**Kick-off memo: two-wafer exchange robot**

Our wafer inspection tool loses time swapping wafers singly. We need a small lift-and-swing wafer handling robot that picks two 300 mm wafers from opposite stations, exchanges them and parks. We build 60 a year.

**Work**
- Wafers to SEMI M1, 0.128 kg. The tool group supplies two blades, 0.2 kg each; blade and wafer together weigh 0.33 kg, centred 190 mm from the swing axis.
- Raise at least 25 mm; exchange, from grip to set-down, within 6 s.
- Stations lie 180° apart. Parking is at right angles to them, on either side: 270° of swing in all.
- Repeat within ±0.1 mm in height and ±0.2°.
- Losing power must not drop a wafer or let the blades sink.

**Fits**
- Steel deck, four M5 holes on 204 × 56 mm. It must be levelled to the stations as it is bolted down.
- Swing axis 57 mm from the pattern's middle lengthwise, 13.5 mm crosswise. Blade underside 332 mm above the deck when low.
- Up to 315 mm above the deck everything fits 240 × 85 mm in plan; cables may leave at the rear.
- Blade root: up to 58 mm wide, 2.6 to 3 mm thick, four M4 on 34 × 20 mm, two 2.5 mm pins 22 mm apart, central vacuum port, 200 mm² suction area.
- Host vacuum: -80 kPa through two 4 mm tubes. Grip is confirmed separately for each wafer at -30 kPa, readable at the front end.
- Host electrics: 24 V and two stepper drivers, 1.2 A a phase.

**Limits**
- ISO 14644-1 class 3 air, 15 to 35 °C.
- One person lifts it in: 7 kg at most, without blades.
- Works cost €5,000, with any tooling written off over two years.

**Means**
We have machining, a clean assembly bench and test gear. Regular suppliers cover castings, plastics, sheet metal, extrusions, grinding, printing, rubber, coatings, electronics and motion components.

# The design

**1. What an exchange asks of the drives**

Two loads of 0.33 kg weigh 6.5 N. If all of it sits on one blade, the tilting moment is 6.5 × 0.19 = 1.24 N m. The swung inertia is 2 × 0.33 × 0.19² = 0.024 kg m², or about 0.03 with the wafers' and blades' own inertia.

I plan 30 mm of lift in 1.2 s, 180° in 2 s, and 1.2 s down: 4.4 s, which leaves 1.6 s for gripping and settling. A 2 s swing that peaks at 180°/s needs 0.03 × 3.14 = 0.1 N m plus friction. Positioning is therefore harder than power.

**2. Two drives in an 85 mm slot**

Side by side, a 42 mm motor and the 44 mm rotating sleeve already take 86 mm before any wall. So everything stands in line. A 14 mm upright crosses the base and parts a rear bay (shaft, screw, carriage) from a front bay (motors, valves, switches, board). The housing is 194 × 70 mm.

Load-bearing covers would save the upright, but removing one for service would then disturb the alignment. The covers carry nothing.

**3. Lift the shaft, not the swing drive**

Raising the whole swing unit would carry its motor, belt and housing up and down and flex the motor cable. Instead a hollow 16 mm ball spline slides through a nut that only turns. The swing motor stays fixed.

With the head raised, about 149 mm of shaft stands above the nut. With I about 2,760 mm⁴, the slope under 1.24 N m is 1,240 × 149 / (206,000 × 2,760) = 0.0003 rad, or about 0.06 mm at the load from this length of shaft alone.

The sleeve round the nut runs in two 25 × 37 × 7 angular contact bearings in one bore of the spindle housing, 8 mm apart.

**4. A screw for height**

A belt hoist on a 24-tooth, 2 mm pulley moves 48 mm a turn, or 0.24 mm a full step. That is too coarse for ±0.1 mm. A 2 mm lead ball screw gives 0.01 mm. At 30 mm/s it turns at 900 rpm. Grade 7 serves the cost aim, since repeatability matters here and lead accuracy does not.

The motor stands in the front bay and drives the screw 1:1 by a belt through a notch in the upright's foot. A size 15 rail guides the carriage.

**5. A gear for angle**

A stepper with only the 28:42 belt would move 1.2° a full step against a limit of ±0.2°. A bought gear motor with a backlash-free 30:1 strain wave gear makes 45:1 in all, or 0.04° a step. It also runs on the host's stepper driver, which a direct-drive motor would not.

**6. Two guides that must not fight**

Rail and spline both run vertically and can't be perfectly parallel. The shaft's foot bearing therefore only lifts. Its bronze cup, 28 mm across, floats in a 29.5 mm pocket, 0.75 mm each way, and a wave spring holds it down without end play. The price is that a hard upward pull on the head lifts the foot until the spring is flat.

**7. Vacuum through a turning shaft**

A rotary union has rubbing seals and allows endless turning, which nobody needs. Two 3 mm tubes lie side by side in the 8 mm bore and twist. An anchor on the carriage holds them on the axis below the shaft, so that bending stays in a slack loop.

They end on an adapter in the hub. The head seals on it with O-rings squeezed (1.5 - 1.15) / 1.5 = 23%, and lifts off without the tubes. At -30 kPa the blade's 200 mm² holds 6 N; a wafer weighs 1.3 N.

Each channel has its own latching valve, filter and display switch. Without power the valve keeps its state. But a power cut can stop the host's pump too, and air would then run back through the open valve to the wafer. So each port fitting has a check valve in its barrel, which makes it 12 mm longer than a plain one. It takes 5 kPa to open, which leaves 75 kPa, or 15 N on 200 mm².

**8. Power loss and end stops**

The lift motor has a spring-applied 0.3 N m brake, equal to 0.3 × 2π / 0.002 = 940 N at the screw. I estimate the lifted weight at 17 N.

The swing has no brake. Gravity doesn't turn it, and I estimate that gear drag stops it within about 10°. Its limit sensor trips 10° before the pads.

Both drives end on 3 mm urethane pads:
- Lift: 700 N on 7 × 32 mm is 3.1 MPa.
- Swing: 4 N m at 18 mm is 222 N. On the 6.5 × 9 mm contact that is 3.8 MPa.

At 1.2 A a phase, and with the screw at 90% efficiency, the lift would stall at 0.35 × 2π × 0.9 / 0.002 = 990 N and load its pad with 4.4 MPa. Its driver is therefore set to 0.85 A, which holds the stall at 700 N.

**9. Air goes in at the top and leaves filtered**

The hub, 29 mm across, turns in a 32 mm hole just under the wafers. A 40 mm fan draws air inward there and blows it through an H13 filter behind thirty 2 × 20 mm slots. At an estimated 2.7 m³/h it leaves at 0.00075 / 0.0012 = 0.6 m/s.

**10. Three feet**

Four feet would rock. One hardened foot between the rear bolts and two M4 levellers at the front set pitch and roll from above. A ball-ended key, leaning 10°, reaches the left one past the vacuum ports.

**11. Blade seats**

Each seat is 59 mm wide between lips 2.5 mm high. The clamp plate rests on the lips when the seat is empty, and any blade from 2.6 to 3 mm thick lifts it and is gripped.

**Making 60 a year**

A €10,000 mould or casting tool spread over two years' 120 units would add €83 to each. Nothing here needs one.
- Milled 6061-T6: base, upright, brace, carriage, screw support, spindle housing, lift motor mount, manifold, head, clamps, fan plate. Aluminium keeps the mass down. Inside corners of the upright get 5.5 mm radii for a stout cutter. Dowels go in a hole and a slot, so nothing is reamed together.
- Turned 304 stainless: sleeve, hub, bearing cap, spacers. The sleeve's journal and cup are ground in one holding, and the spindle spacers are ground together to one length.
- Turned specials: hardened 420 foot, bronze cup.
- Laser-cut 5052-H32, bent where needed: 1.5 mm covers, sensor plates, 5 mm swing motor plate, 10 mm swing stop, tube anchor and guide.
- Laser-cut 304: flags and retainers. Pads are cut from urethane sheet.

**Bought**

Both motors, rail and block, ball screw, ball spline, bearings, wave spring, belts and small pulleys, fan and filter, sensors, switches, valves, fittings, seals, plugs and fasteners.

**Assembly**

1. Bond the rear foot into the base.
2. Build the column on the bench: upright, rail, sensors, screw support, carriage, screw. Tighten the ball nut last, at the bottom of the stroke.
3. Dowel the column to the base; fit the brace, lift motor and lift belt.
4. Build the spindle, lower it onto its dowels, lock the shaft's foot and fit the tube anchor.
5. Fit the swing motor and belt. Pull the motor plate with 120 N and tighten its screws.
6. Fit swing sensors, fan, filter, board and vacuum unit.
7. Crimp and leak test the arm tubes on the adapter, feed them down the shaft and lock the hub.
8. Fit front and side covers, head, rear cover and clamps.

**Check against the brief**

- Payload 0.33 kg a side: to be tested. The shaft alone droops about 0.06 mm with everything on one blade; spline nut, bearings and frame add to that.
- Lift 25 mm: met, 30 mm used and 34 mm between pads.
- Swing 270°: met, 276° between the limit sensor's two trip points and 296° between pads.
- Exchange in 6 s: to be tested; planned at 4.4 s plus gripping.
- ±0.1 mm and ±0.2°: to be tested.
- Power loss: the lift holds by calculation; the swing's run-out is to be tested. The lift brake acts through the belt, so a broken belt leaves only screw friction. The lifted 17 N then turns the screw with 17 × 0.002 / 2π = 0.005 N m. Whether friction holds that is open: a trial without the belt must show it, or the brake must move onto the screw. If the host's vacuum fails too, the check valves in the ports shut in what each channel holds. A test must show that a wafer stays on its blade when power and vacuum are cut together in mid-swing.
- Plan 240 × 85 mm: met, 222 × 74.2 mm over base, vacuum ports and screw heads. The other 18 mm lets the host's vacuum tubes turn aside at the front.
- Deck holes, levelling, axis position, 332 mm blade height: met. The 5.5 mm holes lie on 204 × 56 mm, the axis is 57 mm and 3.5 + 10 = 13.5 mm from their middle, and the blade seats lie at 321 + 11 = 332 mm. The levellers raise or lower the front from a 1 mm gap under the base. Two deck bolts stand in the front holes, and the rear two come in a bag with their spring washers. The levellers' small tips need the steel deck.
- Blade root, vacuum tubes, 24 V supply and 1.2 A motors, separate readings at the front: met. A 58 mm root fits the 59 mm seat, which has four M4 threads on 34 × 20 mm, two 2.5 mm pins 22 mm apart and the port amid the threads. Both ports take 4 mm tube, all devices run on 24 V, both motors are rated at 1.2 A, and each channel has its own display in the front cover.
- 7 kg: estimated at 5.5 kg; to be weighed.
- Class 3 air: to be tested. The flow depends on the filter's resistance, which its supplier must confirm.
- 15 to 35 °C: to be tested with both motors working.
- €5,000: not costed; made parts, purchases and assembly hours must be priced before release. Untooled processes, the grade 7 screw and standard stepper units serve it.
- Service: there are no doors, so the head and covers come off for greasing and filters.

design.py (build123d, millimetres) builds the pieces and their assembly, and ends with product, the parts list, where each made piece names the folder of its shop programs. Its other words: bodies: what moves as one, the first standing still; joins: how the copies of a body hold; joints: a tree, each at 0 in the pose drawn; stops: copies that meet at the end of a range; loops: pins that close a linkage; couples: gears, screws, belts and cables; cables: drawn only; order: each copy with the way it comes from, and how far; show: about six seconds of the product at work; stands: false if it is held, hung or bolted down; mounted: what a wall, door or bench holds; hosted: borne by the machine named in part_of; part_of: the larger machine; yearly: how many are made in a year; spec: the ratings, loads, sizes and flows of such a product; drives: what moves each axis; tools: tool points with their payload; unit: two parts of one bought reducer or screw; harnesses: wires and cables with their ends, holds and runs, cut to length; tolerances: datums, sizes and fits that matter, by piece. Part 1 of 4:

FILE: design.py
"""Lift and swing wafer handling robot, without its two blades."""

from math import acos, cos, degrees, hypot, pi, radians, sin

from build123d import *


UP, DOWN, FRONT, REAR, RIGHT, LEFT = (0, 0, 1), (0, 0, -1), (1, 0, 0), (-1, 0, 0), (0, 1, 0), (0, -1, 0)
STANDING = (Align.CENTER, Align.CENTER, Align.MIN)

# Metric fasteners, by thread diameter
PITCH = {2: 0.4, 3: 0.5, 4: 0.7, 5: 0.8}
CLEAR = {2: 2.4, 3: 3.4, 4: 4.5, 5: 5.5}
CAP_HEAD = {2: 3.8, 3: 5.5, 4: 7, 5: 8.5}
CAP_KEY = {2: 1.5, 3: 2.5, 4: 3, 5: 4}
BUTTON_HEAD = {3: (5.7, 1.65, 2), 4: (7.6, 2.2, 2.5)}  # ISO 7380: diameter, height, key
COUNTERBORE = {3: 6.5, 4: 8, 5: 10}
SINK = {3: 3.5, 4: 4.5, 5: 5.5}
COUNTERSINK = {3: 6.72}  # ISO 10642
THREAD_DEPTH = {2: 5, 3: 7, 4: 9, 5: 10}
WASHER = {3: (3.2, 7, 0.5), 4: (4.3, 9, 0.8), 5: (5.3, 10, 1)}
SPRING_WASHER = {3: (3.1, 5.5, 0.7), 5: (5.1, 9.2, 1.3)}  # pressed flat and without their split
SMALL_WASHER, SERRATED_WASHER = (3.2, 6, 0.5), (3.2, 6, 0.7)  # ISO 7092, DIN 6798
WASHER_PAIR_T = SMALL_WASHER[2] + SPRING_WASHER[3][2]
DOWEL_D, DOWEL_L, DOWEL_DEPTH, DOWEL_SLOT = 4, 12, 7, 1.5
M4_GRIP = 8  # metal under the head of a sunk M4 x 16
PRESS = 0.02  # pin holes are reamed this much under
REAM_STOCK, DRILL_POINT, LEAD_IN = 0.2, 0.3, 0.5  # the point of a 118 degree drill is 0.3 diameters long
RING_SHOULDER = 3  # a shoulder's bore is this much under the outer ring that it bears on
SLIP = 0.1  # play of spacers and the flag on their seats
PLATE_R, HOLE_MARGIN = 3, 5  # corners of cut plates, and the least way from a screw to a plate's end

# Housing
CASE_L, CASE_W, CASE_TOP = 194, 70, 311
CASE_X, CASE_Y = CASE_L / 2, CASE_W / 2
AXIS_X, AXIS_Y = -57, -10
SHEET, BEND_R = 1.5, 1.5
BEND = SHEET + BEND_R
RELIEF = BEND + 1  # length of the slits beside a flange
COVER_Z = 10.5
FLANGE, SEAM = 15, 0.4
SCREW_INSET, TOP_SCREW_Y = 8, 26  # each clinch nut stands 5 or more from bends and edges
REAR_SCREW_Y = 25.5  # a key passes these screws on its way to the mounting bolts
UPRIGHT_X, COVER_SCREW_Z = 12, (39, 279)
TOP_SCREWS = [*[(CASE_X - SCREW_INSET, side * TOP_SCREW_Y) for side in (-1, 1)], (2, SCREW_INSET - CASE_Y)]
SIDE_SCREWS = [(CASE_X - SCREW_INSET, COVER_SCREW_Z[0]), *[(UPRIGHT_X, z) for z in COVER_SCREW_Z]]
REAR_SCREWS = [(side * REAR_SCREW_Y, z) for side in (1, -1) for z in COVER_SCREW_Z]
BEND_SLIT_H = 18
CLINCH_HOLE, CLINCH_SHANK_L, CLINCH_D, CLINCH_H = 4.2, 0.9, 6.3, 1.5  # self-clinching nut M3
HUB_HOLE = 32
WINDOW, WINDOW_R, SWITCH_Y, SWITCH_Z = 34, 2, 1, (164, 114)
SWITCH_PANEL, SWITCH_DISPLAY, SWITCH_LAMP_D = 28, (26, 11.5), 2.2
SWITCH_KEY, SWITCH_KEY_PITCH, KEYPAD_T, KEYPAD_DROP = (6, 5, 0.7), (17.5, 19), 1, 3
PORT_Y, PORT_Z, PORT_SLOT_W, PORT_SLOT_TOP = -6, (46, 26), 16, 56
VENT_SLOT, VENT_PITCH, VENT_COUNT, VENT_AT = (2, 20), (4, 25), (10, 3), (-58, 146)
EXIT_Y, EXIT_Z, EXIT_W = 2, 21, 32  # cable notch
LABEL_T = 0.2
LABEL, LABEL_Z = (50, 30), (200, 78)
TAG, TAG_Y = (12, 5), 25
HEAD_LABEL = 12

# Base
BASE_L, BASE_W, BASE_T, BASE_Y, BASE_EDGE = 214, 72, 9, 1, 0.4
MOUNT_X, MOUNT_Y, MOUNT_PITCH, LEVEL_PITCH = 102, 3.5, 56, 28
MOUNT_HOLES = [(end * MOUNT_X, MOUNT_Y + side * MOUNT_PITCH / 2) for end in (1, -1) for side in (-1, 1)]
LEVELLERS = [(MOUNT_X, MOUNT_Y + side * LEVEL_PITCH / 2) for side in (-1, 1)]
MOUNT_SCREW_L, LEVEL_SCREW_L, LEVEL_NUT = 16, 16, (4, 7, 3.2)
# The base stands clear of the host on both levellers and a fixed foot midway between the rear bolts; each bolt gets 1.5 N m
LEVEL_GAP, PIVOT_AT = 1, (-MOUNT_X, MOUNT_Y)
PIVOT_D, PIVOT_SHANK_D, PIVOT_SHANK_L = 9.5, 4, 4
BASE_TOP = LEVEL_GAP + BASE_T

# Upright
UPRIGHT_T = 14
UPRIGHT_REAR, UPRIGHT_FRONT = UPRIGHT_X - UPRIGHT_T / 2, UPRIGHT_X + UPRIGHT_T / 2
FRAME_LEFT, FRAME_RIGHT = -33, CASE_Y - SHEET
SHOULDER_Z, EAR_Y, EAR_TOP, EAR_RELIEF_H, NOTCH_R = 210, 21, 286, 14, 5.5
FOOT_SCREW_Y, FOOT_DOWEL_Y = (-27, 17), (6, 28)
BELT_NOTCH_W, BELT_NOTCH_TOP = 22, 32
BELT_NOTCH_Y = (AXIS_Y - BELT_NOTCH_W / 2, AXIS_Y + BELT_NOTCH_W / 2)
CABLE_NOTCH_Y, CABLE_NOTCH_Z = 8, (61, 101)
TUBE_WINDOW_Y, TUBE_WINDOW_Z = (10, 29), (179, 203)
LEAD_HOLE, LEAD_SLIT = 12, 3
SNAP_W, SNAP_L, SNAP_NOSE_L, SNAP_BARB = 4, 10, 2, 0.5

# Brace from the upright to the rear of the base
BRACE_T, BRACE_Z, BRACE_SCREW_Z, BRACE_SCREW_L, BRACE_SINK = 4, (71, 191), range(79, 184, 26), 10, 2.2
BRACE_FOOT_X, BRACE_FOOT_T, BRACE_FOOT_TOP = (-82, -54), 10, 24
BRACE_FOOT_SCREWS = [(sum(BRACE_FOOT_X) / 2 + side * 7, FRAME_LEFT + BRACE_FOOT_T / 2) for side in (-1, 1)]
REBATE_Y, REBATE_Z = FRAME_LEFT + BRACE_T, (BRACE_Z[0] - 6, BRACE_Z[1] + 6)

# Lift
LIFT_RANGE, LIFT_STROKE = (-2, 32), 30
RAIL_X, RAIL_Z, RAIL_L, RAIL_W, RAIL_H, RAIL_PITCH = UPRIGHT_REAR + 1, 146, 110, 15, 10, 40
RAIL_HOLES, RAIL_SINK, RAIL_TRACK_H = (-RAIL_PITCH, 0, RAIL_PITCH), 4.5, 7
TRACK_R, TRACK_PLAY = 1.2, 0.03  # ball tracks of rail and spline; their rows of balls are ribs
RAIL_SEAT_Y, RAIL_SEAT_Z = (AXIS_Y - RAIL_W / 2, AXIS_Y + RAIL_W / 2 + 1), (RAIL_Z - RAIL_L / 2 - 6, RAIL_Z + RAIL_L / 2 + 6)
BLOCK_Z, BLOCK_L, BLOCK_W, BLOCK_H, BLOCK_HOLES = 131, 58.8, 32, 16, 25  # MGN15H
BLOCK_UNDER, BLOCK_THREAD_L, END_CAP_L, END_CAP_DROP, WIPER_T = 4, 4, 6, 1, 1.7
NIPPLE_FLATS, NIPPLE_L, NIPPLE_THREAD_L, GREASE_HOLE_L, BLOCK_NIPPLE_H = 4, 4.5, 3, 4.5, 13
CARRIAGE_Z, CARRIAGE_W, CARRIAGE_H, SHELF_H, SHELF_TAIL, BACK_T = 79, 35, 73, 12, 25, 8
BACK_FRONT = RAIL_X - BLOCK_H
BACK_REAR, BACK_FILLET, BACK_SINK = BACK_FRONT - BACK_T, 0.5, 4
SCREW_X, SCREW_D, SCREW_LEAD, SCREW_Z, SCREW_TOP, SCREW_END_D = -30, 10, 2, 18, 132, 6
BALL_NUT_D, BALL_NUT_L, BALL_NUT_FLANGE, BALL_NUT_FLATS, BALL_NUT_T, BALL_NUT_PCD = 18, 28, 35, 22, 5, 27
BALL_NUT_BORE, BALL_NUT_Z = BALL_NUT_D + 1, CARRIAGE_Z + SHELF_H  # the nut centres itself on the screw before it is tightened
SCREW_BEARING, SCREW_BEARING_Z = (8, 22, 7), 42
PAD_T, LIFT_PAD = 3, (7, 32)  # urethane of 90 Shore A: 3.1 MPa under a stalled lift
LIFT_PAD_X = BACK_REAR + LIFT_PAD[0] / 2
SUPPORT_W, SUPPORT_Z, SUPPORT_H = 35, 41, 18
HEEL_X, HEEL_TOP = -19, CARRIAGE_Z + LIFT_RANGE[0] - PAD_T
SUPPORT_DOWEL_Z = (47, 67)
SUPPORT_SCREWS = [(side * 10, z) for side in (-1, 1) for z in SUPPORT_DOWEL_Z]
CAP_D, CAP_T, CAP_PCD, CAP_BORE, CAP_SPIGOT = 34, 3, 28, 13, SCREW_BEARING[1] - 0.2
CAP_GAP = 0.5  # caps and retainers clamp the outer rings, and stay this clear of their housings
CAP_DROP = SCREW_BEARING_Z - SUPPORT_Z + CAP_GAP
COLLAR_D, COLLAR_L, SCREW_SHOULDER_L, SCREW_THREAD_L, THRUST_NUT = 12, 5, 5, 4.5, (8, 13, 4)
SCREW_THREAD_Z = (SCREW_BEARING_Z - COLLAR_L - SCREW_THREAD_L, SCREW_BEARING_Z - COLLAR_L / 2)
SCREW_COLLAR = (SCREW_BEARING[0] + SLIP, COLLAR_D, COLLAR_L)
STOP_T, STOP_SCREW_Y = 10, (-7, 7)
STOP_X = BACK_REAR + LIFT_PAD[0] - STOP_T / 2
STOP_L = SHOULDER_Z - CARRIAGE_Z - CARRIAGE_H - PAD_T - LIFT_RANGE[1]
MOTOR_W, MOTOR_HOLES, MOTOR_PILOT, MOTOR_SHAFT = 42, 31, 22, 5  # NEMA 17
MOTOR_PILOT_H, MOTOR_THREAD_L, MOTOR_JOURNAL_L, MOTOR_FLAT_Z = 2, 4.5, 25, 4
MOTOR_PLATE_T, PILOT_HOLE, TENSION_TRAVEL = 5, MOTOR_PILOT + 0.4, 3
LIFT_MOTOR_Z, LIFT_SHAFT_L, LIFT_OUTLETS = 37, 20, (34, 43)
LIFT_MOTOR_CASE = [(9, 3), (22, 5), (9, 3), (30, 7)]  # length and corner of bell, stack, bell and brake
OUTLET = (14, 8, 10)
MOTOR_LEG_Y, MOTOR_LEG_W, MOTOR_LEG_SLOTS = 28, 12, (-13, 13)
# GT belts, by pitch
BELT_BACK, BELT_CORD = {2: 0.63, 3: 1.26}, {2: 0.254, 3: 0.381}
TOOTH_D, TOOTH_DEPTH = {2: 1.2, 3: 1.8}, {2: 0.75, 3: 1.14}
LIFT_PITCH, LIFT_TEETH, LIFT_BELT_L, LIFT_BELT_W, LIFT_BELT_Z = 2, 24, 192, 6, 22
LIFT_SPAN = (LIFT_BELT_L - LIFT_TEETH * LIFT_PITCH) / 2
LIFT_MOTOR_X = SCREW_X + LIFT_SPAN
PULLEY_HUB_L, PULLEY_SCREW_L = 6, 4

# Swing
HEAD_ANGLE = -8
SWING_ENDS, BRAKING_ANGLE = (-103, 193), 10  # the pads, and how far before them the limit sensor trips
SWING_RANGE = [end - HEAD_ANGLE for end in SWING_ENDS]
SWING_MIDDLE = sum(SWING_RANGE) / 2
SHAFT_D, SHAFT_BORE, SHAFT_Z, SHAFT_FLAT = 16, 8, 68, 0.5
FOOT_BEARING, SLEEVE_BEARING = (12, 24, 6), (25, 37, 7)
FOOT_CUP_D, FOOT_CUP_H, FOOT_LIP_D, FOOT_LIP_T, FOOT_ROOF_D, FOOT_CORNER_R = 28, 9, 21, 2, 18.5, 6
FOOT_FLOAT = 0.75  # the foot bearing only lifts: its cup finds the spline's axis within this much each way
# A wave spring on the outer ring holds the cup down on its retainer without end play; the cup's rim stays 0.6 under the pocket's roof
FOOT_SPRING, FOOT_SPRING_H, FOOT_SPRING_WAVES, FOOT_SPRING_BITE = (20, 23.8, 0.25), 1.6, 3, 0.2
FOOT_SPRING_TURNS = 3  # nested, so that it takes no set when a pull on the head presses it flat
FOOT_POCKET = (FOOT_BEARING[0], FOOT_CUP_D + 2 * FOOT_FLOAT, FOOT_LIP_T + FOOT_BEARING[2] + FOOT_SPRING_H)
FOOT_BEARING_Z = CARRIAGE_Z + FOOT_LIP_T
FOOT_SPACER, SHAFT_NUT = (FOOT_BEARING[0] + SLIP, SHAFT_D, 5), (12, 17, 6)
FOOT_RETAINER_HOLES, SLEEVE_RETAINER_HOLES = (26, 26), (31, 31)
SPLINE_NUT_D, SPLINE_NUT_L, SPLINE_NUT_Z = 31, 50, 141
KEY_L, KEY_W, KEY_SEAT_R = 17.5, 3.5, SPLINE_NUT_D / 2 - 2  # the spline nut's own square key
KEYWAY_R, KEYWAY_L, CHIP_HOLE_D = KEY_SEAT_R + KEY_W + 0.2, 36, 5
HOUSING_H, HOUSING_R, HOUSING_RIGHT, HOUSING_CORNER = 24, 23, 30, 9
HOUSING_TOP = SHOULDER_Z + HOUSING_H
HOUSING_SCREW_Y, HOUSING_DOWEL_Y, HOUSING_GRIP, HOUSING_THREAD_L = (-8, 8), (-18, 17), 18, 14
SLEEVE_Z, CUP_DEPTH = SPLINE_NUT_Z + CAP_GAP, SPLINE_NUT_L - CAP_GAP
CUP_D, CUP_TOP, SLEEVE_TOP, SLEEVE_SHOULDER_D = 44, 199, 271, 28.5
SLEEVE_BORE, SLEEVE_PITCH, THREAD_CHAMFER, THREAD_RELIEF, JOURNAL_RELIEF = SHAFT_D + 1, 1, 0.7, (23.4, 2), (24.5, 2)
SPACER_L = 8
SLEEVE_SPACER = (SLEEVE_BEARING[0] + SLIP, SLEEVE_SHOULDER_D, SPACER_L)
HOUSING_SPACER = (SLEEVE_BEARING[1] - RING_SHOULDER, SLEEVE_BEARING[1] - SLIP, SPACER_L)
SLEEVE_BEARING_Z = [HOUSING_TOP + CAP_GAP - SLEEVE_BEARING[2] - drop for drop in (SPACER_L + SLEEVE_BEARING[2], 0)]
RETAINER_T, RETAINER_BORE, RETAINER_PCD = 3, 22, 37
DOG_D, DOG_R, DOG_DEPTH, DOG_W, DOG_H = 5, 18, 5.5, 7, 10
DOG_SHANK_L = DOG_DEPTH - 0.5
DOG_ANGLE = 180 - SWING_MIDDLE
STOP_ANGLE = DOG_ANGLE + SWING_RANGE[0]
SWING_STOP_T, SWING_STOP_W, SWING_STOP_HEEL = 10, 24, (24, 34)
SWING_STOP_SCREWS = [(sum(SWING_STOP_HEEL) / 2, side * (SWING_STOP_W / 2 - HOLE_MARGIN)) for side in (-1, 1)]
SWING_PAD_R, SWING_PAD_H = (15, 22), 10  # 3.8 MPa under a stalled swing
SWING_PITCH, SWING_TEETH, SWING_BELT_W, SWING_BELT_Z = 3, (42, 28), 12, 249.5  # 45:1 with the motor's gear
SWING_BELT_L, SWING_SPAN = 303, 98.8
SWING_MOTOR_X, SWING_MOTOR_Z = AXIS_X + SWING_SPAN, HOUSING_TOP
SWING_MOTOR_CASE = [(30, 2), (7, 3), (10, 5), (7, 3)]  # length and corner of gear, bell, stack and bell
SWING_SHAFT_D, SWING_SHAFT_L, SWING_SHAFT_FLATS, SWING_OUTLET = 10, 30, (0, -90), 42
PLATE_REAR, PLATE_SCREWS = -32, [(x, side * 9) for x in (-24, -1) for side in (-1, 1)]  # screws and washers lie between the belt's spans
PLATE_EYE_X, PLATE_EYE_D, PLATE_LUG_W = 26, 5, 15
PULLEY_Z, PULLEY_H, PULLEY_HUB_D, PULLEY_SCREW_Z = HOUSING_TOP + CAP_GAP + SPACER_L, 21, 32, 17.5
PULLEY_BORE, PULLEY_FACE = SLEEVE_BEARING[0] + 0.03, SWING_BELT_W + 2
SWING_FLAG_Z, FLAG_T, FLAG_R = PULLEY_Z + PULLEY_H, 1, 22.5
FLAG_SECTOR = 360 - (SWING_ENDS[1] - SWING_ENDS[0]) + 2 * BRAKING_ANGLE
SLEEVE_FLAT_Z = PULLEY_Z + PULLEY_FACE
SLEEVE_NUT_H, SLEEVE_NUT_FLATS = 6, 30

# Slot sensors
SENSOR_BASE, SENSOR_FORK, SENSOR_SLOT, SENSOR_HOLES, SENSOR_BEAM = (25, 7, 3.5), 12, (5, 7), 19, 10
SENSOR_PLATE_T, SENSOR_TRAVEL = 4, 3
LIFT_SENSOR_Y, LIFT_FLAG_H, FLAG_OVERLAP = 20, 12, 3
LIFT_SENSOR_Z = (BLOCK_Z - LIFT_FLAG_H / 2, BLOCK_Z + LIFT_FLAG_H / 2 + LIFT_STROKE + 1)
LIFT_PLATE_Z, LIFT_PLATE_SCREW_Z = (101, 179), (110, 147)
LIFT_FLAG_SCREW_Y = (-2, 4)
SWING_SENSOR_X = (-5, 5)
SWING_PLATE_Z, SWING_PLATE_SCREW_Z, SWING_PLATE_SCREW_X = (220, 280), 226, (-7, 7)
SWING_PLATE_W, LEAD_WINDOW_W = 28, 18
FLAG_ANGLE = degrees(acos(SWING_SENSOR_X[0] / hypot(SWING_SENSOR_X[0], HOUSING_RIGHT - SENSOR_BEAM))) + 180 - SWING_MIDDLE

# Head
HEAD_Z, HEAD_W, HEAD_L, SEAT_H, LIP_W, LIP_H = 321, 62, 78, 11, 1.5, 2.5
CLAMP_T, CLAMP_CHAMFER, CLAMP_GAP, CLAMP_HOLES, CLAMP_Y = 6.5, 3, 0.4, (34, 20), 21.5
CLAMP_SINK, CLAMP_THREAD_L = 4, 6.5
HEAD_H = SEAT_H + LIP_H + CLAMP_T
HUB_D, ADAPTER_SCREW_DROP = 29, 5
HUB_L, HUB_PCD, HUB_SCREW_L, HUB_SCREW_DROP = 46, 23.5, 6, (16, 37)
PASSAGE_Z, PASSAGE_PLUG_D = 3, 3
PASSAGE_D, PASSAGE_PLUG_L, BLADE_PORT_D = PASSAGE_PLUG_D - REAM_STOCK, 6, 2
BLADE_PIN_D, BLADE_PIN_L, BLADE_PIN_DEPTH, BLADE_PIN_Y = 2.5, 6, 3.7, (-33, -11, 11, 33)
ORING, ORING_SEAT_D, ORING_DEPTH = (4, 1.5), 7, 1.1
LOAD_REACH = 190  # from the axis to the weight of a blade and its wafer

# Both tubes end on an adapter in the hub; the head's spigot seals on it with two O-rings and lifts off without them
HUB_SEAT_D, HUB_SEAT_L = 18, 8
ADAPTER_H, ADAPTER_FLATS, ADAPTER_FOOT_H, ADAPTER_SLOT_W, PULLER_X, PULLER_THREAD_L = 6, 16, 3, 8, 6, 4.5
ADAPTER_D, ADAPTER_FOOT_D = HUB_SEAT_D - SLIP, SHAFT_D - SLIP
ADAPTER_ORING, ADAPTER_SEAT_D, ADAPTER_SEAT_DEPTH, ADAPTER_GAP = (3, 1.5), 6, 1, 0.15  # squeezed 23% when the head is down on the hub
SPIGOT_D, SPIGOT_L = HUB_SEAT_D - 0.04, HUB_SEAT_L - ADAPTER_H - ADAPTER_GAP
SHAFT_TOP, SOCKET_D, SOCKET_L = HEAD_Z - HUB_SEAT_L - ADAPTER_FOOT_H, 11, 30
BARB_Y, BARB_L, BARB_HEX_L, BARB_THREAD_L, FERRULE = 3.5, 8, 2.5, 4, (3.2, 3.6, 5)

# Vacuum circuit
MANIFOLD_X, MANIFOLD_Y, MANIFOLD_TOP = (66, 90), (FRAME_LEFT, 7), 63  # the ports' hexagons stay behind the cover, at whatever angle they tighten
MANIFOLD_SCREWS = [(84, -26), (72, 0)]
G18_D, G18_CORE, G18_PITCH, G18_L = 9.73, 8.8, 0.907, 6  # G1/8, ISO 228
PORT_THREAD_L, PORT_DEPTH, PORT_FLATS, PORT_HEX_L, COLLET_D = 7.5, 10.5, 14, 5.5, 11
CHECK_L = 12  # the check valve makes a port's barrel this much longer
PORT_ORING, PORT_SEAT_D, VALVE_ORING, VALVE_SEAT_D, SEAL_DEPTH = (10, 1), 12.6, (4, 1), 6, 0.75
VALVE_X, VALVE_PORTS, VALVE_BODY, VALVE_H, VALVE_SCREWS = 77, 7, (20, 10, 8), 24, [(side * 7.5, -side * 3) for side in (-1, 1)]
OUTLET_X, GALLERY_D = VALVE_X - VALVE_PORTS / 2, 4
FILTER_Y, FILTER_L, M5_PORT_L, M5_STUD_L = (-19.5, -28.5), 22, 6, 4
SWITCH_W, SWITCH_DEPTH, SWITCH_PORT_L, SWITCH_SCREWS = 30, 25, 8, [(-10, -10), (10, 10)]
SWITCH_REAR = CASE_X - SWITCH_DEPTH
SWITCH_LEAD, SWITCH_THREAD_L = (-10, 10), 8
BRACKET_T, BRACKET_R, BRACKET_FOOT_L, BRACKET_HOLE, BRACKET_SLOT, BRACKET_SCREWS = 5, 6.5, 24, 15, 5, [(85, y) for y in (-9, 2)]
TUBE_D, TEE_H, TEE_L = 3, 8, 22
ANCHOR_JOG_Z, ANCHOR_TIE_Z, ANCHOR_END_Z = 65, 55, 49

# Exhaust behind the vents: the fan draws about 2.7 m3/h in through the hub gap and the seams, and all of it leaves through a HEPA filter
FAN_W, FAN_T, FAN_HOLES, FAN_THROAT, FAN_HUB_D, FAN_BLADES = 40, 10, 32, 37, 20, 7
FAN_PLATE_W, FAN_PLATE_T, FAN_PLATE_Y, FAN_PLATE_Z = 46, 9, 24, (107, 219)
FAN_PLATE_SCREWS, FAN_PLATE_SINK = [(VENT_AT[0] + side * 10, 214.5) for side in (-1, 1)], 7
FAN_FOOT_H, FAN_NUT = FAN_PLATE_Y - AXIS_Y - HOUSING_RIGHT, (3, 5.5, 2.4)
HEPA, HEPA_T, HEPA_R, HEPA_WALL, HEPA_TAB, PLEAT_PITCH, PLEAT_T = (40, 72), 6, 2.5, 1, (8, 6, 0.3), 2, 0.3
HEPA_SEAL_T, HEPA_SEAL_GAP = 1.5, 1
HEPA_POCKET, HEPA_FLOOR, PLENUM = [side + 2 * HEPA_SEAL_GAP for side in HEPA], FAN_PLATE_T - HEPA_T, (22, 66, 1.5)

# Board and wiring
BOARD, BOARD_Y, BOARD_Z, BOARD_HOLES, BOARD_SPACER = (44, 66, 1.6), -7, 144, (36, 58), 5
BOARD_X, BOARD_HOLE_D, BOARD_SPACER_D = UPRIGHT_FRONT + BOARD_SPACER, 3.2, 6
GUIDE_X, GUIDE_Y, GUIDE_W, GUIDE_T, GUIDE_TOP, GUIDE_TIE_Z = AXIS_X, 31, 18, 2, 85, 75
GUIDE_NOTCH, GUIDE_HOLES = (10, 5), (-4.5, 4.5)
GUIDE_SCREWS = [(GUIDE_X + x, GUIDE_Y - 10) for x in GUIDE_HOLES]
TIE_MOUNT, TIE_MOUNT_FLOOR = (15, 10, 7), 1.5
BASE_TIES = [(-85, MOUNT_Y + side * 8.5) for side in (-1, 1)]
UPRIGHT_TIE_Z, MOTOR_TIE = (75, 89), (UPRIGHT_FRONT, 27.5, 141)
TUBE_TIE, LEAD_TIE = (-16, 14, SHOULDER_Z), (-30, AXIS_Y + HOUSING_RIGHT, SWING_PLATE_SCREW_Z)
EARTH_AT, EARTH_LUG_T = (-20, 27), 0.8
# Board sockets: housing, and place from the middle of the board; their pin rows run across it
SOCKETS = {"J1": ("JST PH 3", 14, -8), "J2": ("JST PH 3", 14, 12), "J3": ("JST PH 6", 6, 21), "J4": ("JST PH 4", -12, 21),
           "J5": ("JST PH 4", -12, -11), "J6": ("JST PH 7", 10, 2), "J7": ("JST PHD 2x7", 8, -20), "J8": ("JST PH 2", 1, -11.5)}

# The host cables lie in one turn; each strand has a radius and a height at every bearing
COIL_AT, COIL_BEARINGS = (-155, -59), range(105, 466, 45)
COIL = {"lift": [(42, 5), (40, 3), (43, 3), (46, 3), (46, 3), (44, 4), (45, 8), (48, 14), (48, 14)],
        "swing": [(47, 5), (45, 3), (48, 4), (49, 8), (46, 9), (45, 10), (49, 14), (50, 19), (48, 19)],
        "brake": [(51, 8), (46, 8), (54, 9), (55, 9), (50, 7), (49, 7), (50, 9), (53, 14), (52, 13)],
        "sensors": [(39, 9), (30, 6), (33, 5), (37, 7), (35, 8), (34, 8), (41, 11), (41, 16), (39, 15)],
        "vacuum": [(44, 10), (36, 9), (38, 11), (42, 13), (40, 14), (38, 14), (44, 16), (44, 20), (43, 20)]}
# Three ties go round the whole coil: bearing, radius and height of the bundle, and its diameter
TWIST_TIE, SIDE_TIES = (COIL_BEARINGS[0], 45, 12.5, 21), [(15, 45, 12, 13), (250, 45.5, 12, 20)]
COIL_TIE_D, TWIST_TURNS, TWIST_L = 2, 2, 6
# Host plugs: columns and rows of pins, where the wires enter, heading, dip
PLUG_PITCH, PLUG_BODY_L, PLUG_NOSE_L = 4.2, 15, 10
PLUGS = {"lift": ((2, 2), (-245, -79, 5), 288, 0), "swing": ((2, 2), (-241, -52, 9), 292, 11), "brake": ((1, 2), (-256, -50, 5), 276, 0),
         "sensors": ((3, 3), (-189, -20, 14), 206, 19), "vacuum": ((3, 3), (-201, 3, 9), 180, 7)}


# Sketch and feature helpers

def at(point, way=UP, across=None):
    """A place whose z axis points along way, and whose x axis along across."""
    return Location(Plane(origin=point, x_dir=across, z_dir=way))


def polar(radius, angle):
    return radius * cos(radians(angle)), radius * sin(radians(angle))


def bolt_circle(diameter, start=45, count=4):
    return [polar(diameter / 2, start + 360 * k / count) for k in range(count)]


def corners(length, width=None):
    return [(u * length / 2, v * (width or length) / 2) for u in (-1, 1) for v in (-1, 1)]


def middle(span):
    return sum(span) / 2


def extent(span):
    return span[1] - span[0]


def rectangle(u, v, radius=0, mode=Mode.ADD):
    """A rectangle between two limits each way, in the open sketch."""
    with Locations((middle(u), middle(v))):
        if radius:
            RectangleRounded(extent(u), extent(v), radius, mode=mode)
        else:
            Rectangle(extent(u), extent(v), mode=mode)


def drill(points, way, diameter, depth):
    with Locations(*[at(point, way) for point in points]):
        Cylinder(diameter / 2, depth, align=STANDING, mode=Mode.SUBTRACT)


def blind(points, way, diameter, depth):
    """Holes that end in the drill's point."""
    drill(points, way, diameter, depth)
    with Locations(*[at(point, way) * Pos(0, 0, depth) for point in points]):
        Cone(diameter / 2, 0, DRILL_POINT * diameter, align=STANDING, mode=Mode.SUBTRACT)


def tap(points, way, size, depth=None):
    """Blind threads, drilled three pitches deeper."""
    depth = depth or THREAD_DEPTH[size]
    blind(points, way, size - PITCH[size], depth + 3 * PITCH[size])
    drill(points, way, size, depth)


def ream(points, way, diameter, depth):
    """Blind pin holes, drilled 1 deeper."""
    blind(points, way, round(diameter - REAM_STOCK, 1), depth + 1)
    drill(points, way, diameter, depth)


def dowel_seats(hole, slot, way):
    """A reamed hole, and a slot in line with it, for two dowels that stand in another piece."""
    ream([hole], way, DOWEL_D, DOWEL_DEPTH)
    with BuildSketch(Plane(slot, x_dir=Vector(slot) - Vector(hole), z_dir=way)) as section:
        SlotCenterToCenter(DOWEL_SLOT, DOWEL_D)
    extrude(section.sketch, DOWEL_DEPTH, mode=Mode.SUBTRACT)


def countersink(points, way, through):
    """Holes for countersunk M3 screws."""
    with Locations(*[at(point, -Vector(way)) for point in points]):
        CounterSinkHole(CLEAR[3] / 2, COUNTERSINK[3] / 2, through, 90)


def counterbore(points, way, size, depth, through):
    drill(points, way, CLEAR[size], through)
    drill(points, way, COUNTERBORE[size], depth)


def turn(*profile, mode=Mode.ADD):
    """Revolves a closed outline of (diameter, height) about z, in the open part."""
    with BuildSketch(Plane.XZ) as section:
        with BuildLine():
            Polyline(*[(d / 2, z) for d, z in profile], close=True)
        make_face()
    revolve(section.sketch, Axis.Z, mode=mode)


def hexagon(flats, z, height, rotation=0, mode=Mode.ADD):
    with BuildSketch(Plane.XY.offset(z)) as section:
        RegularPolygon(flats / 2, 6, major_radius=False, rotation=rotation)
    extrude(section.sketch, height, mode=mode)


def spanner_flats(flats, top, length):
    with BuildSketch(Plane.XY.offset(top)) as section:
        with PolarLocations(flats, 2):
            Rectangle(flats, flats)
    extrude(section.sketch, -length, mode=Mode.SUBTRACT)


def fold(plane, line, width, thickness=SHEET, radius=BEND_R):
    """A bent strip about a middle line, drawn on a plane and extruded along its normal."""
    with BuildSketch(plane) as section:
        with BuildLine() as path:
            FilletPolyline(*line, radius=radius + thickness / 2)
        trace(path.line.edges(), line_width=thickness)
    extrude(section.sketch, width, dir=plane.z_dir)


def across_x(x):
    """Sketch axes y and z; extrudes toward the front."""
    return Plane.YZ.offset(x)


def across_y(y):
    """Sketch axes x and z; extrudes toward the left."""
    return Plane.XZ.offset(-y)


def bearing_seat(bearing, mouth, floor, far, lip=None):
    """A seat on the z axis with a lead-in at its mouth, and a shoulder from its floor to the far face."""
    seat, lip = bearing[1], lip or bearing[1] - RING_SHOULDER
    lead = mouth + (LEAD_IN if floor > mouth else -LEAD_IN)
    turn((0, mouth), (seat + 2 * LEAD_IN, mouth), (seat, lead), (seat, floor), (lip, floor), (lip, far), (0, far), mode=Mode.SUBTRACT)


def tip_radius(pitch, teeth):
    return teeth * pitch / (2 * pi) - BELT_CORD[pitch]


def toothed_rim(pitch, teeth, z, width):
    with BuildSketch(Plane.XY.offset(z)) as section:
        Circle(tip_radius(pitch, teeth))
        with PolarLocations(tip_radius(pitch, teeth) - TOOTH_DEPTH[pitch] + TOOTH_D[pitch] / 2, teeth):
            Circle(TOOTH_D[pitch] / 2, mode=Mode.SUBTRACT)
    extrude(section.sketch, width)


BALL_NUT_HOLES = [polar(BALL_NUT_PCD / 2, angle) for angle in (60, 120, 240, 300)]
BOARD_SCREWS = [(BOARD_Y + y, BOARD_Z + z) for y, z in corners(*BOARD_HOLES)]


# Frame and covers: heights count from the host's deck, but for the base plate and its foot from the plate's underside

def make_base_plate():
    with BuildPart() as base:
        with BuildSketch():
            with Locations((0, BASE_Y)):
                Rectangle(BASE_L, BASE_W)
        extrude(amount=BASE_T)
        chamfer(base.edges().group_by(Axis.Z)[-1], BASE_EDGE)
        drill([(x, y, 0) for x, y in MOUNT_HOLES], UP, CLEAR[5], BASE_T)
        drill([(x, y, 0) for x, y in LEVELLERS], UP, 4, BASE_T)
        # Fastenings of the pivot foot, upright, brace, lift motor, manifold and wiring
        blind([(*PIVOT_AT, 0)], UP, PIVOT_SHANK_D + SLIP, PIVOT_SHANK_L + LEAD_IN)
        counterbore([(UPRIGHT_X, y, 0) for y in FOOT_SCREW_Y], UP, 5, SINK[5], BASE_T)
        drill([(UPRIGHT_X, y, 0) for y in FOOT_DOWEL_Y], UP, DOWEL_D - PRESS, BASE_T)
        counterbore([(x, y, 0) for x, y in BRACE_FOOT_SCREWS + MANIFOLD_SCREWS], UP, 4, SINK[4], BASE_T)
        drill([(LIFT_MOTOR_X + x, AXIS_Y + MOTOR_LEG_Y, 0) for x in MOTOR_LEG_SLOTS], UP, 4, BASE_T)
        drill([(x, y, 0) for x, y in [*GUIDE_SCREWS, *BASE_TIES, EARTH_AT]], UP, 3, BASE_T)
    return base.part


def make_pivot_foot():
    """The levellers tilt the base about this hardened pad, whose face and shoulder take the pull of both rear bolts."""
    with BuildPart() as foot:
        turn((0, -LEVEL_GAP), (PIVOT_D - 2 * LEAD_IN, -LEVEL_GAP), (PIVOT_D, LEAD_IN - LEVEL_GAP), (PIVOT_D, 0), (PIVOT_SHANK_D, 0),
             (PIVOT_SHANK_D, PIVOT_SHANK_L - LEAD_IN), (PIVOT_SHANK_D - 2 * LEAD_IN, PIVOT_SHANK_L), (0, PIVOT_SHANK_L))
    return foot.part


def make_upright():
    rear, front = -UPRIGHT_T / 2, UPRIGHT_T / 2
    with BuildPart() as upright:
        with BuildSketch(across_x(rear)):
            rectangle((FRAME_LEFT, FRAME_RIGHT), (BASE_TOP, SHOULDER_Z))
            rectangle((EAR_Y, FRAME_RIGHT), (SHOULDER_Z, EAR_TOP))
            rectangle((0, EAR_Y + NOTCH_R), (SHOULDER_Z, SHOULDER_Z + EAR_RELIEF_H), NOTCH_R, Mode.SUBTRACT)
            rectangle(BELT_NOTCH_Y, (0, BELT_NOTCH_TOP), NOTCH_R, Mode.SUBTRACT)
            rectangle((CABLE_NOTCH_Y, FRAME_RIGHT + 2 * NOTCH_R), CABLE_NOTCH_Z, NOTCH_R, Mode.SUBTRACT)
            rectangle(TUBE_WINDOW_Y, TUBE_WINDOW_Z, NOTCH_R, Mode.SUBTRACT)
            rectangle((FRAME_LEFT - 2 * NOTCH_R, REBATE_Y), REBATE_Z, NOTCH_R, Mode.SUBTRACT)
        extrude(amount=UPRIGHT_T)
        # Rail seat; its left edge is the rail's datum
        with BuildSketch(across_x(rear)):
            rectangle(RAIL_SEAT_Y, RAIL_SEAT_Z, NOTCH_R)
        extrude(amount=RAIL_X - UPRIGHT_REAR, mode=Mode.SUBTRACT)
        drill([(rear, AXIS_Y, RAIL_Z + z) for z in RAIL_HOLES], FRONT, 3, UPRIGHT_T)
        drill([(rear, LIFT_SENSOR_Y, z) for z in LIFT_SENSOR_Z], FRONT, LEAD_HOLE, UPRIGHT_T)
        tap([(rear, LIFT_SENSOR_Y, z) for z in LIFT_PLATE_SCREW_Z], FRONT, 3)
        drill([(rear, AXIS_Y, z) for z in SUPPORT_DOWEL_Z], FRONT, DOWEL_D - PRESS, UPRIGHT_T)
        counterbore([(front, AXIS_Y + y, z) for y, z in SUPPORT_SCREWS], REAR, 4, UPRIGHT_T - M4_GRIP, UPRIGHT_T)
        tap([(front, y, z) for y, z in [*BOARD_SCREWS, MOTOR_TIE[1:]]], REAR, 3)
        tap([(0, y, BASE_TOP) for y in FOOT_SCREW_Y], UP, 5)
        dowel_seats(*[(0, y, BASE_TOP) for y in FOOT_DOWEL_Y], UP)
        tap([(0, REBATE_Y, z) for z in BRACE_SCREW_Z], RIGHT, 4, BRACE_SCREW_L)
        tap([(0, AXIS_Y + y, SHOULDER_Z) for y in HOUSING_SCREW_Y], DOWN, 5, HOUSING_THREAD_L)
        ream([(0, AXIS_Y + y, SHOULDER_Z) for y in HOUSING_DOWEL_Y], DOWN, DOWEL_D - PRESS, DOWEL_L / 2)
        tap([(0, FRAME_RIGHT, z) for z in COVER_SCREW_Z] + [(0, CABLE_NOTCH_Y, z) for z in UPRIGHT_TIE_Z], LEFT, 3)
    return upright.part


def make_brace():
    """A gusset on the upright's left edge; the lift belt is reached under it."""
    heel, toe = BRACE_FOOT_X
    arch = [(toe, BRACE_FOOT_TOP + NOTCH_R), (UPRIGHT_REAR, BRACE_Z[0])]
    with BuildPart() as brace:
        with BuildSketch(across_y(FRAME_LEFT + BRACE_FOOT_T)) as side:
            Polygon((heel, BASE_TOP), (toe, BASE_TOP), *arch, *[(UPRIGHT_FRONT, z) for z in BRACE_Z], (UPRIGHT_REAR, BRACE_Z[1]), (heel, arch[0][1]), align=None)
            fillet([side.vertices().sort_by_distance(corner)[0] for corner in arch], 2 * NOTCH_R)
        extrude(amount=BRACE_FOOT_T)
        with BuildSketch(across_y(REBATE_Y)):
            rectangle((heel, UPRIGHT_FRONT), (BRACE_FOOT_TOP, BRACE_Z[1]))
        extrude(amount=-BRACE_FOOT_T, mode=Mode.SUBTRACT)
        counterbore([(UPRIGHT_X, FRAME_LEFT, z) for z in BRACE_SCREW_Z], RIGHT, 4, BRACE_SINK, BRACE_T)
        tap([(x, y, BASE_TOP) for x, y in BRACE_FOOT_SCREWS], UP, 4)
    return brace.part


def rear_flange(side, top):
    """A side wall's return flange for the rear cover"""
    wall, end = side * (CASE_Y - SHEET / 2), SHEET - CASE_X
    fold(Plane.XY.offset(COVER_Z), [(end + FLANGE, wall), (end + SHEET / 2, wall), (end + SHEET / 2, side * (CASE_Y - FLANGE))], top - COVER_Z)
    drill([(end, y, z) for y, z in REAR_SCREWS if y * side > 0], FRONT, CLINCH_HOLE, SHEET)


def make_front_cover():
    """The blank side and the switch end, with flanges for the other covers; tipped forward, it lifts off switches and ports."""
    front, left, top = CASE_X - SHEET / 2, SHEET / 2 - CASE_Y, CASE_TOP - 1.5 * SHEET
    end, wall_top = SHEET - CASE_X, CASE_TOP - SHEET - RELIEF  # corners open where three bends meet
    right = FRAME_RIGHT - SHEET / 2
    with BuildPart() as cover:
        fold(Plane.XY.offset(COVER_Z), [(end + FLANGE, left), (front, left), (front, right), (CASE_X - FLANGE, right)], wall_top - COVER_Z)
        rear_flange(-1, wall_top)
        fold(across_x(end + BEND), [(left, wall_top), (left, top), (FLANGE - CASE_Y, top)], CASE_X - end - 2 * BEND)
        # The long flange is cut back round the hub and the end flange
        with BuildSketch(Plane.XY.offset(CASE_TOP - SHEET)):
            with Locations((AXIS_X, AXIS_Y)):
                SlotCenterToCenter(2 * FLANGE, HUB_HOLE)
            rectangle((CASE_X - FLANGE - SEAM, CASE_X), (BEND + SEAM - CASE_Y, 0))
        extrude(amount=-SHEET, mode=Mode.SUBTRACT)
        fold(across_y(CASE_Y - BEND), [(front, wall_top), (front, top), (CASE_X - FLANGE, top)], CASE_W - 2 * (BEND + SEAM))
        with BuildSketch(across_x(CASE_X - SHEET)):
            with Locations(*[(SWITCH_Y, z) for z in SWITCH_Z]):
                RectangleRounded(WINDOW, WINDOW, WINDOW_R)
            rectangle((PORT_Y - PORT_SLOT_W / 2, PORT_Y + PORT_SLOT_W / 2), (0, PORT_SLOT_TOP))
        extrude(amount=SHEET, mode=Mode.SUBTRACT)
        # The bend is slit beside the side screw, so that it doesn't draw the hole
        with Locations((CASE_X, FRAME_RIGHT, COVER_SCREW_Z[0])):
            Box(2 * BEND, 2 * BEND, BEND_SLIT_H, mode=Mode.SUBTRACT)
        drill([(x, y, CASE_TOP - SHEET) for x, y in TOP_SCREWS], DOWN, CLINCH_HOLE, SHEET)
        drill([(CASE_X - SCREW_INSET, FRAME_RIGHT, COVER_SCREW_Z[0])], LEFT, CLINCH_HOLE, SHEET)
    return cover.part


def make_side_cover():
    """The vented side, and the top as far as the swing axis."""
    right, top, wall_top = CASE_Y - SHEET / 2, CASE_TOP - SHEET / 2, CASE_TOP - RELIEF
    start = SHEET - CASE_X + RELIEF
    with BuildPart() as cover:
        with BuildSketch(across_y(CASE_Y)):
            rectangle((start, CASE_X), (COVER_Z, wall_top))
            rectangle((start, AXIS_X - SHEET), (wall_top, CASE_TOP - SHEET))  # bend reliefs
            with Locations(VENT_AT):
                with GridLocations(*VENT_PITCH, *VENT_COUNT):
                    Rectangle(*VENT_SLOT, mode=Mode.SUBTRACT)
            with Locations(*SIDE_SCREWS):
                Circle(CLEAR[3] / 2, mode=Mode.SUBTRACT)
        extrude(amount=SHEET)
        rear_flange(1, CASE_TOP - BEND)
        fold(across_x(AXIS_X), [(right, wall_top), (right, top), (-CASE_Y, top)], CASE_X - AXIS_X)
        drill([(AXIS_X, AXIS_Y, CASE_TOP)], DOWN, HUB_HOLE, SHEET)
        drill([(x, y, CASE_TOP) for x, y in TOP_SCREWS], DOWN, CLEAR[3], SHEET)
    return cover.part


def make_rear_cover():
    """The rear end, and the top behind the swing axis."""
    rear, top = SHEET / 2 - CASE_X, CASE_TOP - SHEET / 2
    with BuildPart() as cover:
        fold(across_y(CASE_Y), [(rear, COVER_Z), (rear, top), (AXIS_X - SEAM, top)], CASE_W)
        drill([(AXIS_X, AXIS_Y, CASE_TOP)], DOWN, HUB_HOLE, SHEET)
        with BuildSketch(across_x(-CASE_X)):
            with Locations((EXIT_Y, COVER_Z)):
                SlotCenterToCenter(2 * (EXIT_Z - COVER_Z), EXIT_W, rotation=90)
            with Locations(*REAR_SCREWS):
                Circle(CLEAR[3] / 2)
        extrude(amount=SHEET, mode=Mode.SUBTRACT)
    return cover.part


def make_label(width, height):
    with BuildPart() as label:
        Box(width, height, LABEL_T, align=STANDING)
    return label.part

# Lift

def make_carriage():
    """A shelf for the ball nut and the shaft's foot bearing, on a back that is screwed to the rail block."""
    back, screw = (BACK_REAR - AXIS_X, BACK_FRONT - AXIS_X), SCREW_X - AXIS_X
    block = BLOCK_Z - CARRIAGE_Z
    with BuildPart() as carriage:
        with BuildSketch(across_y(CARRIAGE_W / 2)) as side:
            rectangle((-SHELF_TAIL, back[1]), (0, SHELF_H))
            rectangle(back, (0, CARRIAGE_H))
            fillet(side.vertices().sort_by_distance((back[0], SHELF_H))[0], BACK_FILLET)
        extrude(amount=CARRIAGE_W)
        fillet(carriage.edges().filter_by(Axis.Z).group_by(Axis.X)[0], FOOT_CORNER_R)
        bearing_seat(FOOT_POCKET, 0, FOOT_POCKET[2], SHELF_H, FOOT_ROOF_D)
        drill([(x, y, 0) for x, y in corners(*FOOT_RETAINER_HOLES)], UP, 3, SHELF_H)
        drill([(screw, 0, 0)], UP, BALL_NUT_BORE, SHELF_H)
        drill([(screw + x, y, 0) for x, y in BALL_NUT_HOLES], UP, 4, SHELF_H)
        counterbore([(back[0], y, block + z) for y, z in corners(BLOCK_HOLES)], FRONT, 3, BACK_SINK, BACK_T)
        drill([(back[0], y - AXIS_Y, block) for y in LIFT_FLAG_SCREW_Y], FRONT, 3, BACK_T)
        tap([(-SHELF_TAIL, y, SHELF_H / 2) for y in GUIDE_HOLES], FRONT, 3)
    return carriage.part


def make_foot_cup():
    with BuildPart() as cup:
        Cylinder(FOOT_CUP_D / 2, FOOT_CUP_H, align=STANDING)
        bearing_seat(FOOT_BEARING, FOOT_CUP_H, FOOT_LIP_T, 0, FOOT_LIP_D)
    return cup.part


def make_foot_retainer():
    """The foot cup rests on it, greased and free to shift sideways."""
    with BuildPart() as retainer:
        with BuildSketch():
            RectangleRounded(CARRIAGE_W, CARRIAGE_W, PLATE_R)
            Circle(FOOT_LIP_D / 2, mode=Mode.SUBTRACT)
        extrude(amount=RETAINER_T)
        countersink([(x, y, 0) for x, y in corners(*FOOT_RETAINER_HOLES)], UP, RETAINER_T)
    return retainer.part


def make_screw_support():
    """A bracket for the ball screw's thrust bearings, dowelled to the face that carries the rail; its heel is the lower stop."""
    face = UPRIGHT_REAR - SCREW_X
    with BuildPart() as support:
        with BuildSketch(across_y(SUPPORT_W / 2)):
            rectangle((-SUPPORT_W / 2, face), (0, SUPPORT_H))
            rectangle((HEEL_X - SCREW_X, face), (0, HEEL_TOP - SUPPORT_Z))
        extrude(amount=SUPPORT_W)
        bearing_seat(SCREW_BEARING, 0, SCREW_BEARING_Z + 2 * SCREW_BEARING[2] - SUPPORT_Z, SUPPORT_H)
        tap([(x, y, 0) for x, y in bolt_circle(CAP_PCD)], UP, 3)
        tap([(face, y, z - SUPPORT_Z) for y, z in SUPPORT_SCREWS], REAR, 4)
        dowel_seats(*[(face, 0, z - SUPPORT_Z) for z in SUPPORT_DOWEL_Z], REAR)
    return support.part


def make_bearing_cap():
    """Its spigot clamps the outer rings; the flange stays clear of the support."""
    recess = SCREW_BEARING[1] - RING_SHOULDER
    with BuildPart() as cap:
        turn((CAP_BORE, 0), (recess, 0), (recess, -CAP_DROP), (CAP_SPIGOT, -CAP_DROP), (CAP_SPIGOT, 0), (CAP_D, 0), (CAP_D, CAP_T), (CAP_BORE, CAP_T))
        drill([(x, y, 0) for x, y in bolt_circle(CAP_PCD)], UP, CLEAR[3], CAP_T)
    return cap.part


def make_ring(bore, outer, height):
    with BuildPart() as ring:
        turn((bore, 0), (outer, 0), (outer, height), (bore, height))
    return ring.part


def make_screw_collar():
    return make_ring(*SCREW_COLLAR)


def motor_face():
    """NEMA 17 pilot and screw holes, in the open sketch."""
    Circle(PILOT_HOLE / 2, mode=Mode.SUBTRACT)
    with Locations(*corners(MOTOR_HOLES)):
        Circle(CLEAR[3] / 2, mode=Mode.SUBTRACT)


def make_lift_motor_mount():
    """A shelf on a slotted leg; it slides on the base to tension the belt."""
    length, leg = (-MOTOR_W / 2, MOTOR_W / 2), (MOTOR_LEG_Y - MOTOR_LEG_W / 2, MOTOR_LEG_Y + MOTOR_LEG_W / 2)
    with BuildPart() as mount:
        with BuildSketch():
            rectangle(length, (-MOTOR_W / 2, leg[1]))
            motor_face()
        extrude(amount=-MOTOR_PLATE_T)
        with BuildSketch():
            rectangle(length, leg)
        extrude(amount=BASE_TOP - LIFT_MOTOR_Z)
        with BuildSketch():
            with Locations(*[(x, MOTOR_LEG_Y) for x in MOTOR_LEG_SLOTS]):
                SlotCenterToCenter(TENSION_TRAVEL, CLEAR[4])
        extrude(amount=BASE_TOP - LIFT_MOTOR_Z, mode=Mode.SUBTRACT)
    return mount.part


def make_lift_stop():
    """A block under the spindle housing, which the pad on the carriage meets."""
    with BuildPart() as stop:
        Box(STOP_T, LIFT_PAD[1], STOP_L, align=STANDING)
        tap([(0, y, STOP_L) for y in STOP_SCREW_Y], DOWN, 4)
    return stop.part


def make_lift_stop_pad():
    with BuildPart() as pad:
        Box(*LIFT_PAD, PAD_T, align=STANDING)
    return pad.part


def make_lift_flag():
    reach = UPRIGHT_REAR - SENSOR_PLATE_T - SENSOR_BEAM + FLAG_OVERLAP - BACK_REAR
    with BuildPart() as flag:
        fold(Plane.XY.offset(-LIFT_FLAG_H / 2), [(-FLAG_T / 2, LIFT_FLAG_SCREW_Y[0] - HOLE_MARGIN), (-FLAG_T / 2, LIFT_SENSOR_Y), (reach, LIFT_SENSOR_Y)],
             LIFT_FLAG_H, FLAG_T, FLAG_T)
        drill([(0, y, 0) for y in LIFT_FLAG_SCREW_Y], REAR, CLEAR[3], FLAG_T)
    return flag.part


def sensor_holes(places, rotation):
    """Two M3 threads for each slot sensor, in the open sketch."""
    with Locations(*places):
        with PolarLocations(SENSOR_HOLES / 2, 2, rotation):
            Circle(1.5, mode=Mode.SUBTRACT)


def make_lift_sensor_plate():
    foot = LIFT_PLATE_Z[0]
    with BuildPart() as plate:
        with BuildSketch():
            rectangle((-SENSOR_BASE[0] / 2, SENSOR_BASE[0] / 2), (0, extent(LIFT_PLATE_Z)), PLATE_R)
            sensor_holes([(0, z - foot) for z in LIFT_SENSOR_Z], 0)
            for levels, width, spare in ((LIFT_SENSOR_Z, LEAD_HOLE + 0.5, 2 * SNAP_BARB), (LIFT_PLATE_SCREW_Z, CLEAR[3], 0)):
                with Locations(*[(0, z - foot) for z in levels]):
                    SlotCenterToCenter(SENSOR_TRAVEL + spare, width, rotation=90, mode=Mode.SUBTRACT)
        extrude(amount=SENSOR_PLATE_T)
    return plate.part


# Swing

def make_spindle_housing():
    """Both sleeve bearings sit in one bore; the far end is dowelled on the upright's shoulder."""
    foot = UPRIGHT_X - AXIS_X
    with BuildPart() as housing:
        with BuildSketch() as plan:
            rectangle((-HOUSING_R, UPRIGHT_FRONT - AXIS_X), (-HOUSING_R, HOUSING_RIGHT))
            chamfer(plan.vertices().group_by(Axis.X)[0], HOUSING_CORNER)
        extrude(amount=HOUSING_H)
        bearing_seat(SLEEVE_BEARING, HOUSING_H, SLEEVE_BEARING_Z[0] - SHOULDER_Z, 0)
        tap([(x, y, HOUSING_H) for x, y in corners(*SLEEVE_RETAINER_HOLES)], DOWN, 3)
        counterbore([(foot, y, HOUSING_H) for y in HOUSING_SCREW_Y], DOWN, 5, HOUSING_H - HOUSING_GRIP, HOUSING_H)
        dowel_seats(*[(foot, y, 0) for y in HOUSING_DOWEL_Y], UP)
        tap([(x - AXIS_X, y, HOUSING_H) for x, y in PLATE_SCREWS], DOWN, 4)
        counterbore([(STOP_X - AXIS_X, y, HOUSING_H) for y in STOP_SCREW_Y], DOWN, 4, HOUSING_H - M4_GRIP, HOUSING_H)
        tap([(x, y, 0) for x, y in SWING_STOP_SCREWS], UP, 4)
        for point, way in ((TUBE_TIE, UP), (LEAD_TIE, LEFT)):
            tap([Vector(point) - Vector(AXIS_X, AXIS_Y, SHOULDER_Z)], way, 3)
        tap([(x, HOUSING_RIGHT, SWING_PLATE_SCREW_Z - SHOULDER_Z) for x in SWING_PLATE_SCREW_X], LEFT, 3)
        tap([(x - AXIS_X, HOUSING_RIGHT, z - SHOULDER_Z) for x, z in FAN_PLATE_SCREWS], LEFT, 3)
    return housing.part


def make_sleeve_retainer():
    """Clamps the sleeve bearings' outer rings and their spacer in the housing."""
    with BuildPart() as retainer:
        with BuildSketch() as plan:
            Rectangle(2 * HOUSING_R, 2 * HOUSING_R)
            chamfer(plan.vertices(), HOUSING_CORNER)
            Circle((SLEEVE_BEARING[1] - RING_SHOULDER) / 2, mode=Mode.SUBTRACT)
            with Locations(*corners(*SLEEVE_RETAINER_HOLES)):
                Circle(CLEAR[3] / 2, mode=Mode.SUBTRACT)
        extrude(amount=RETAINER_T)
    return retainer.part
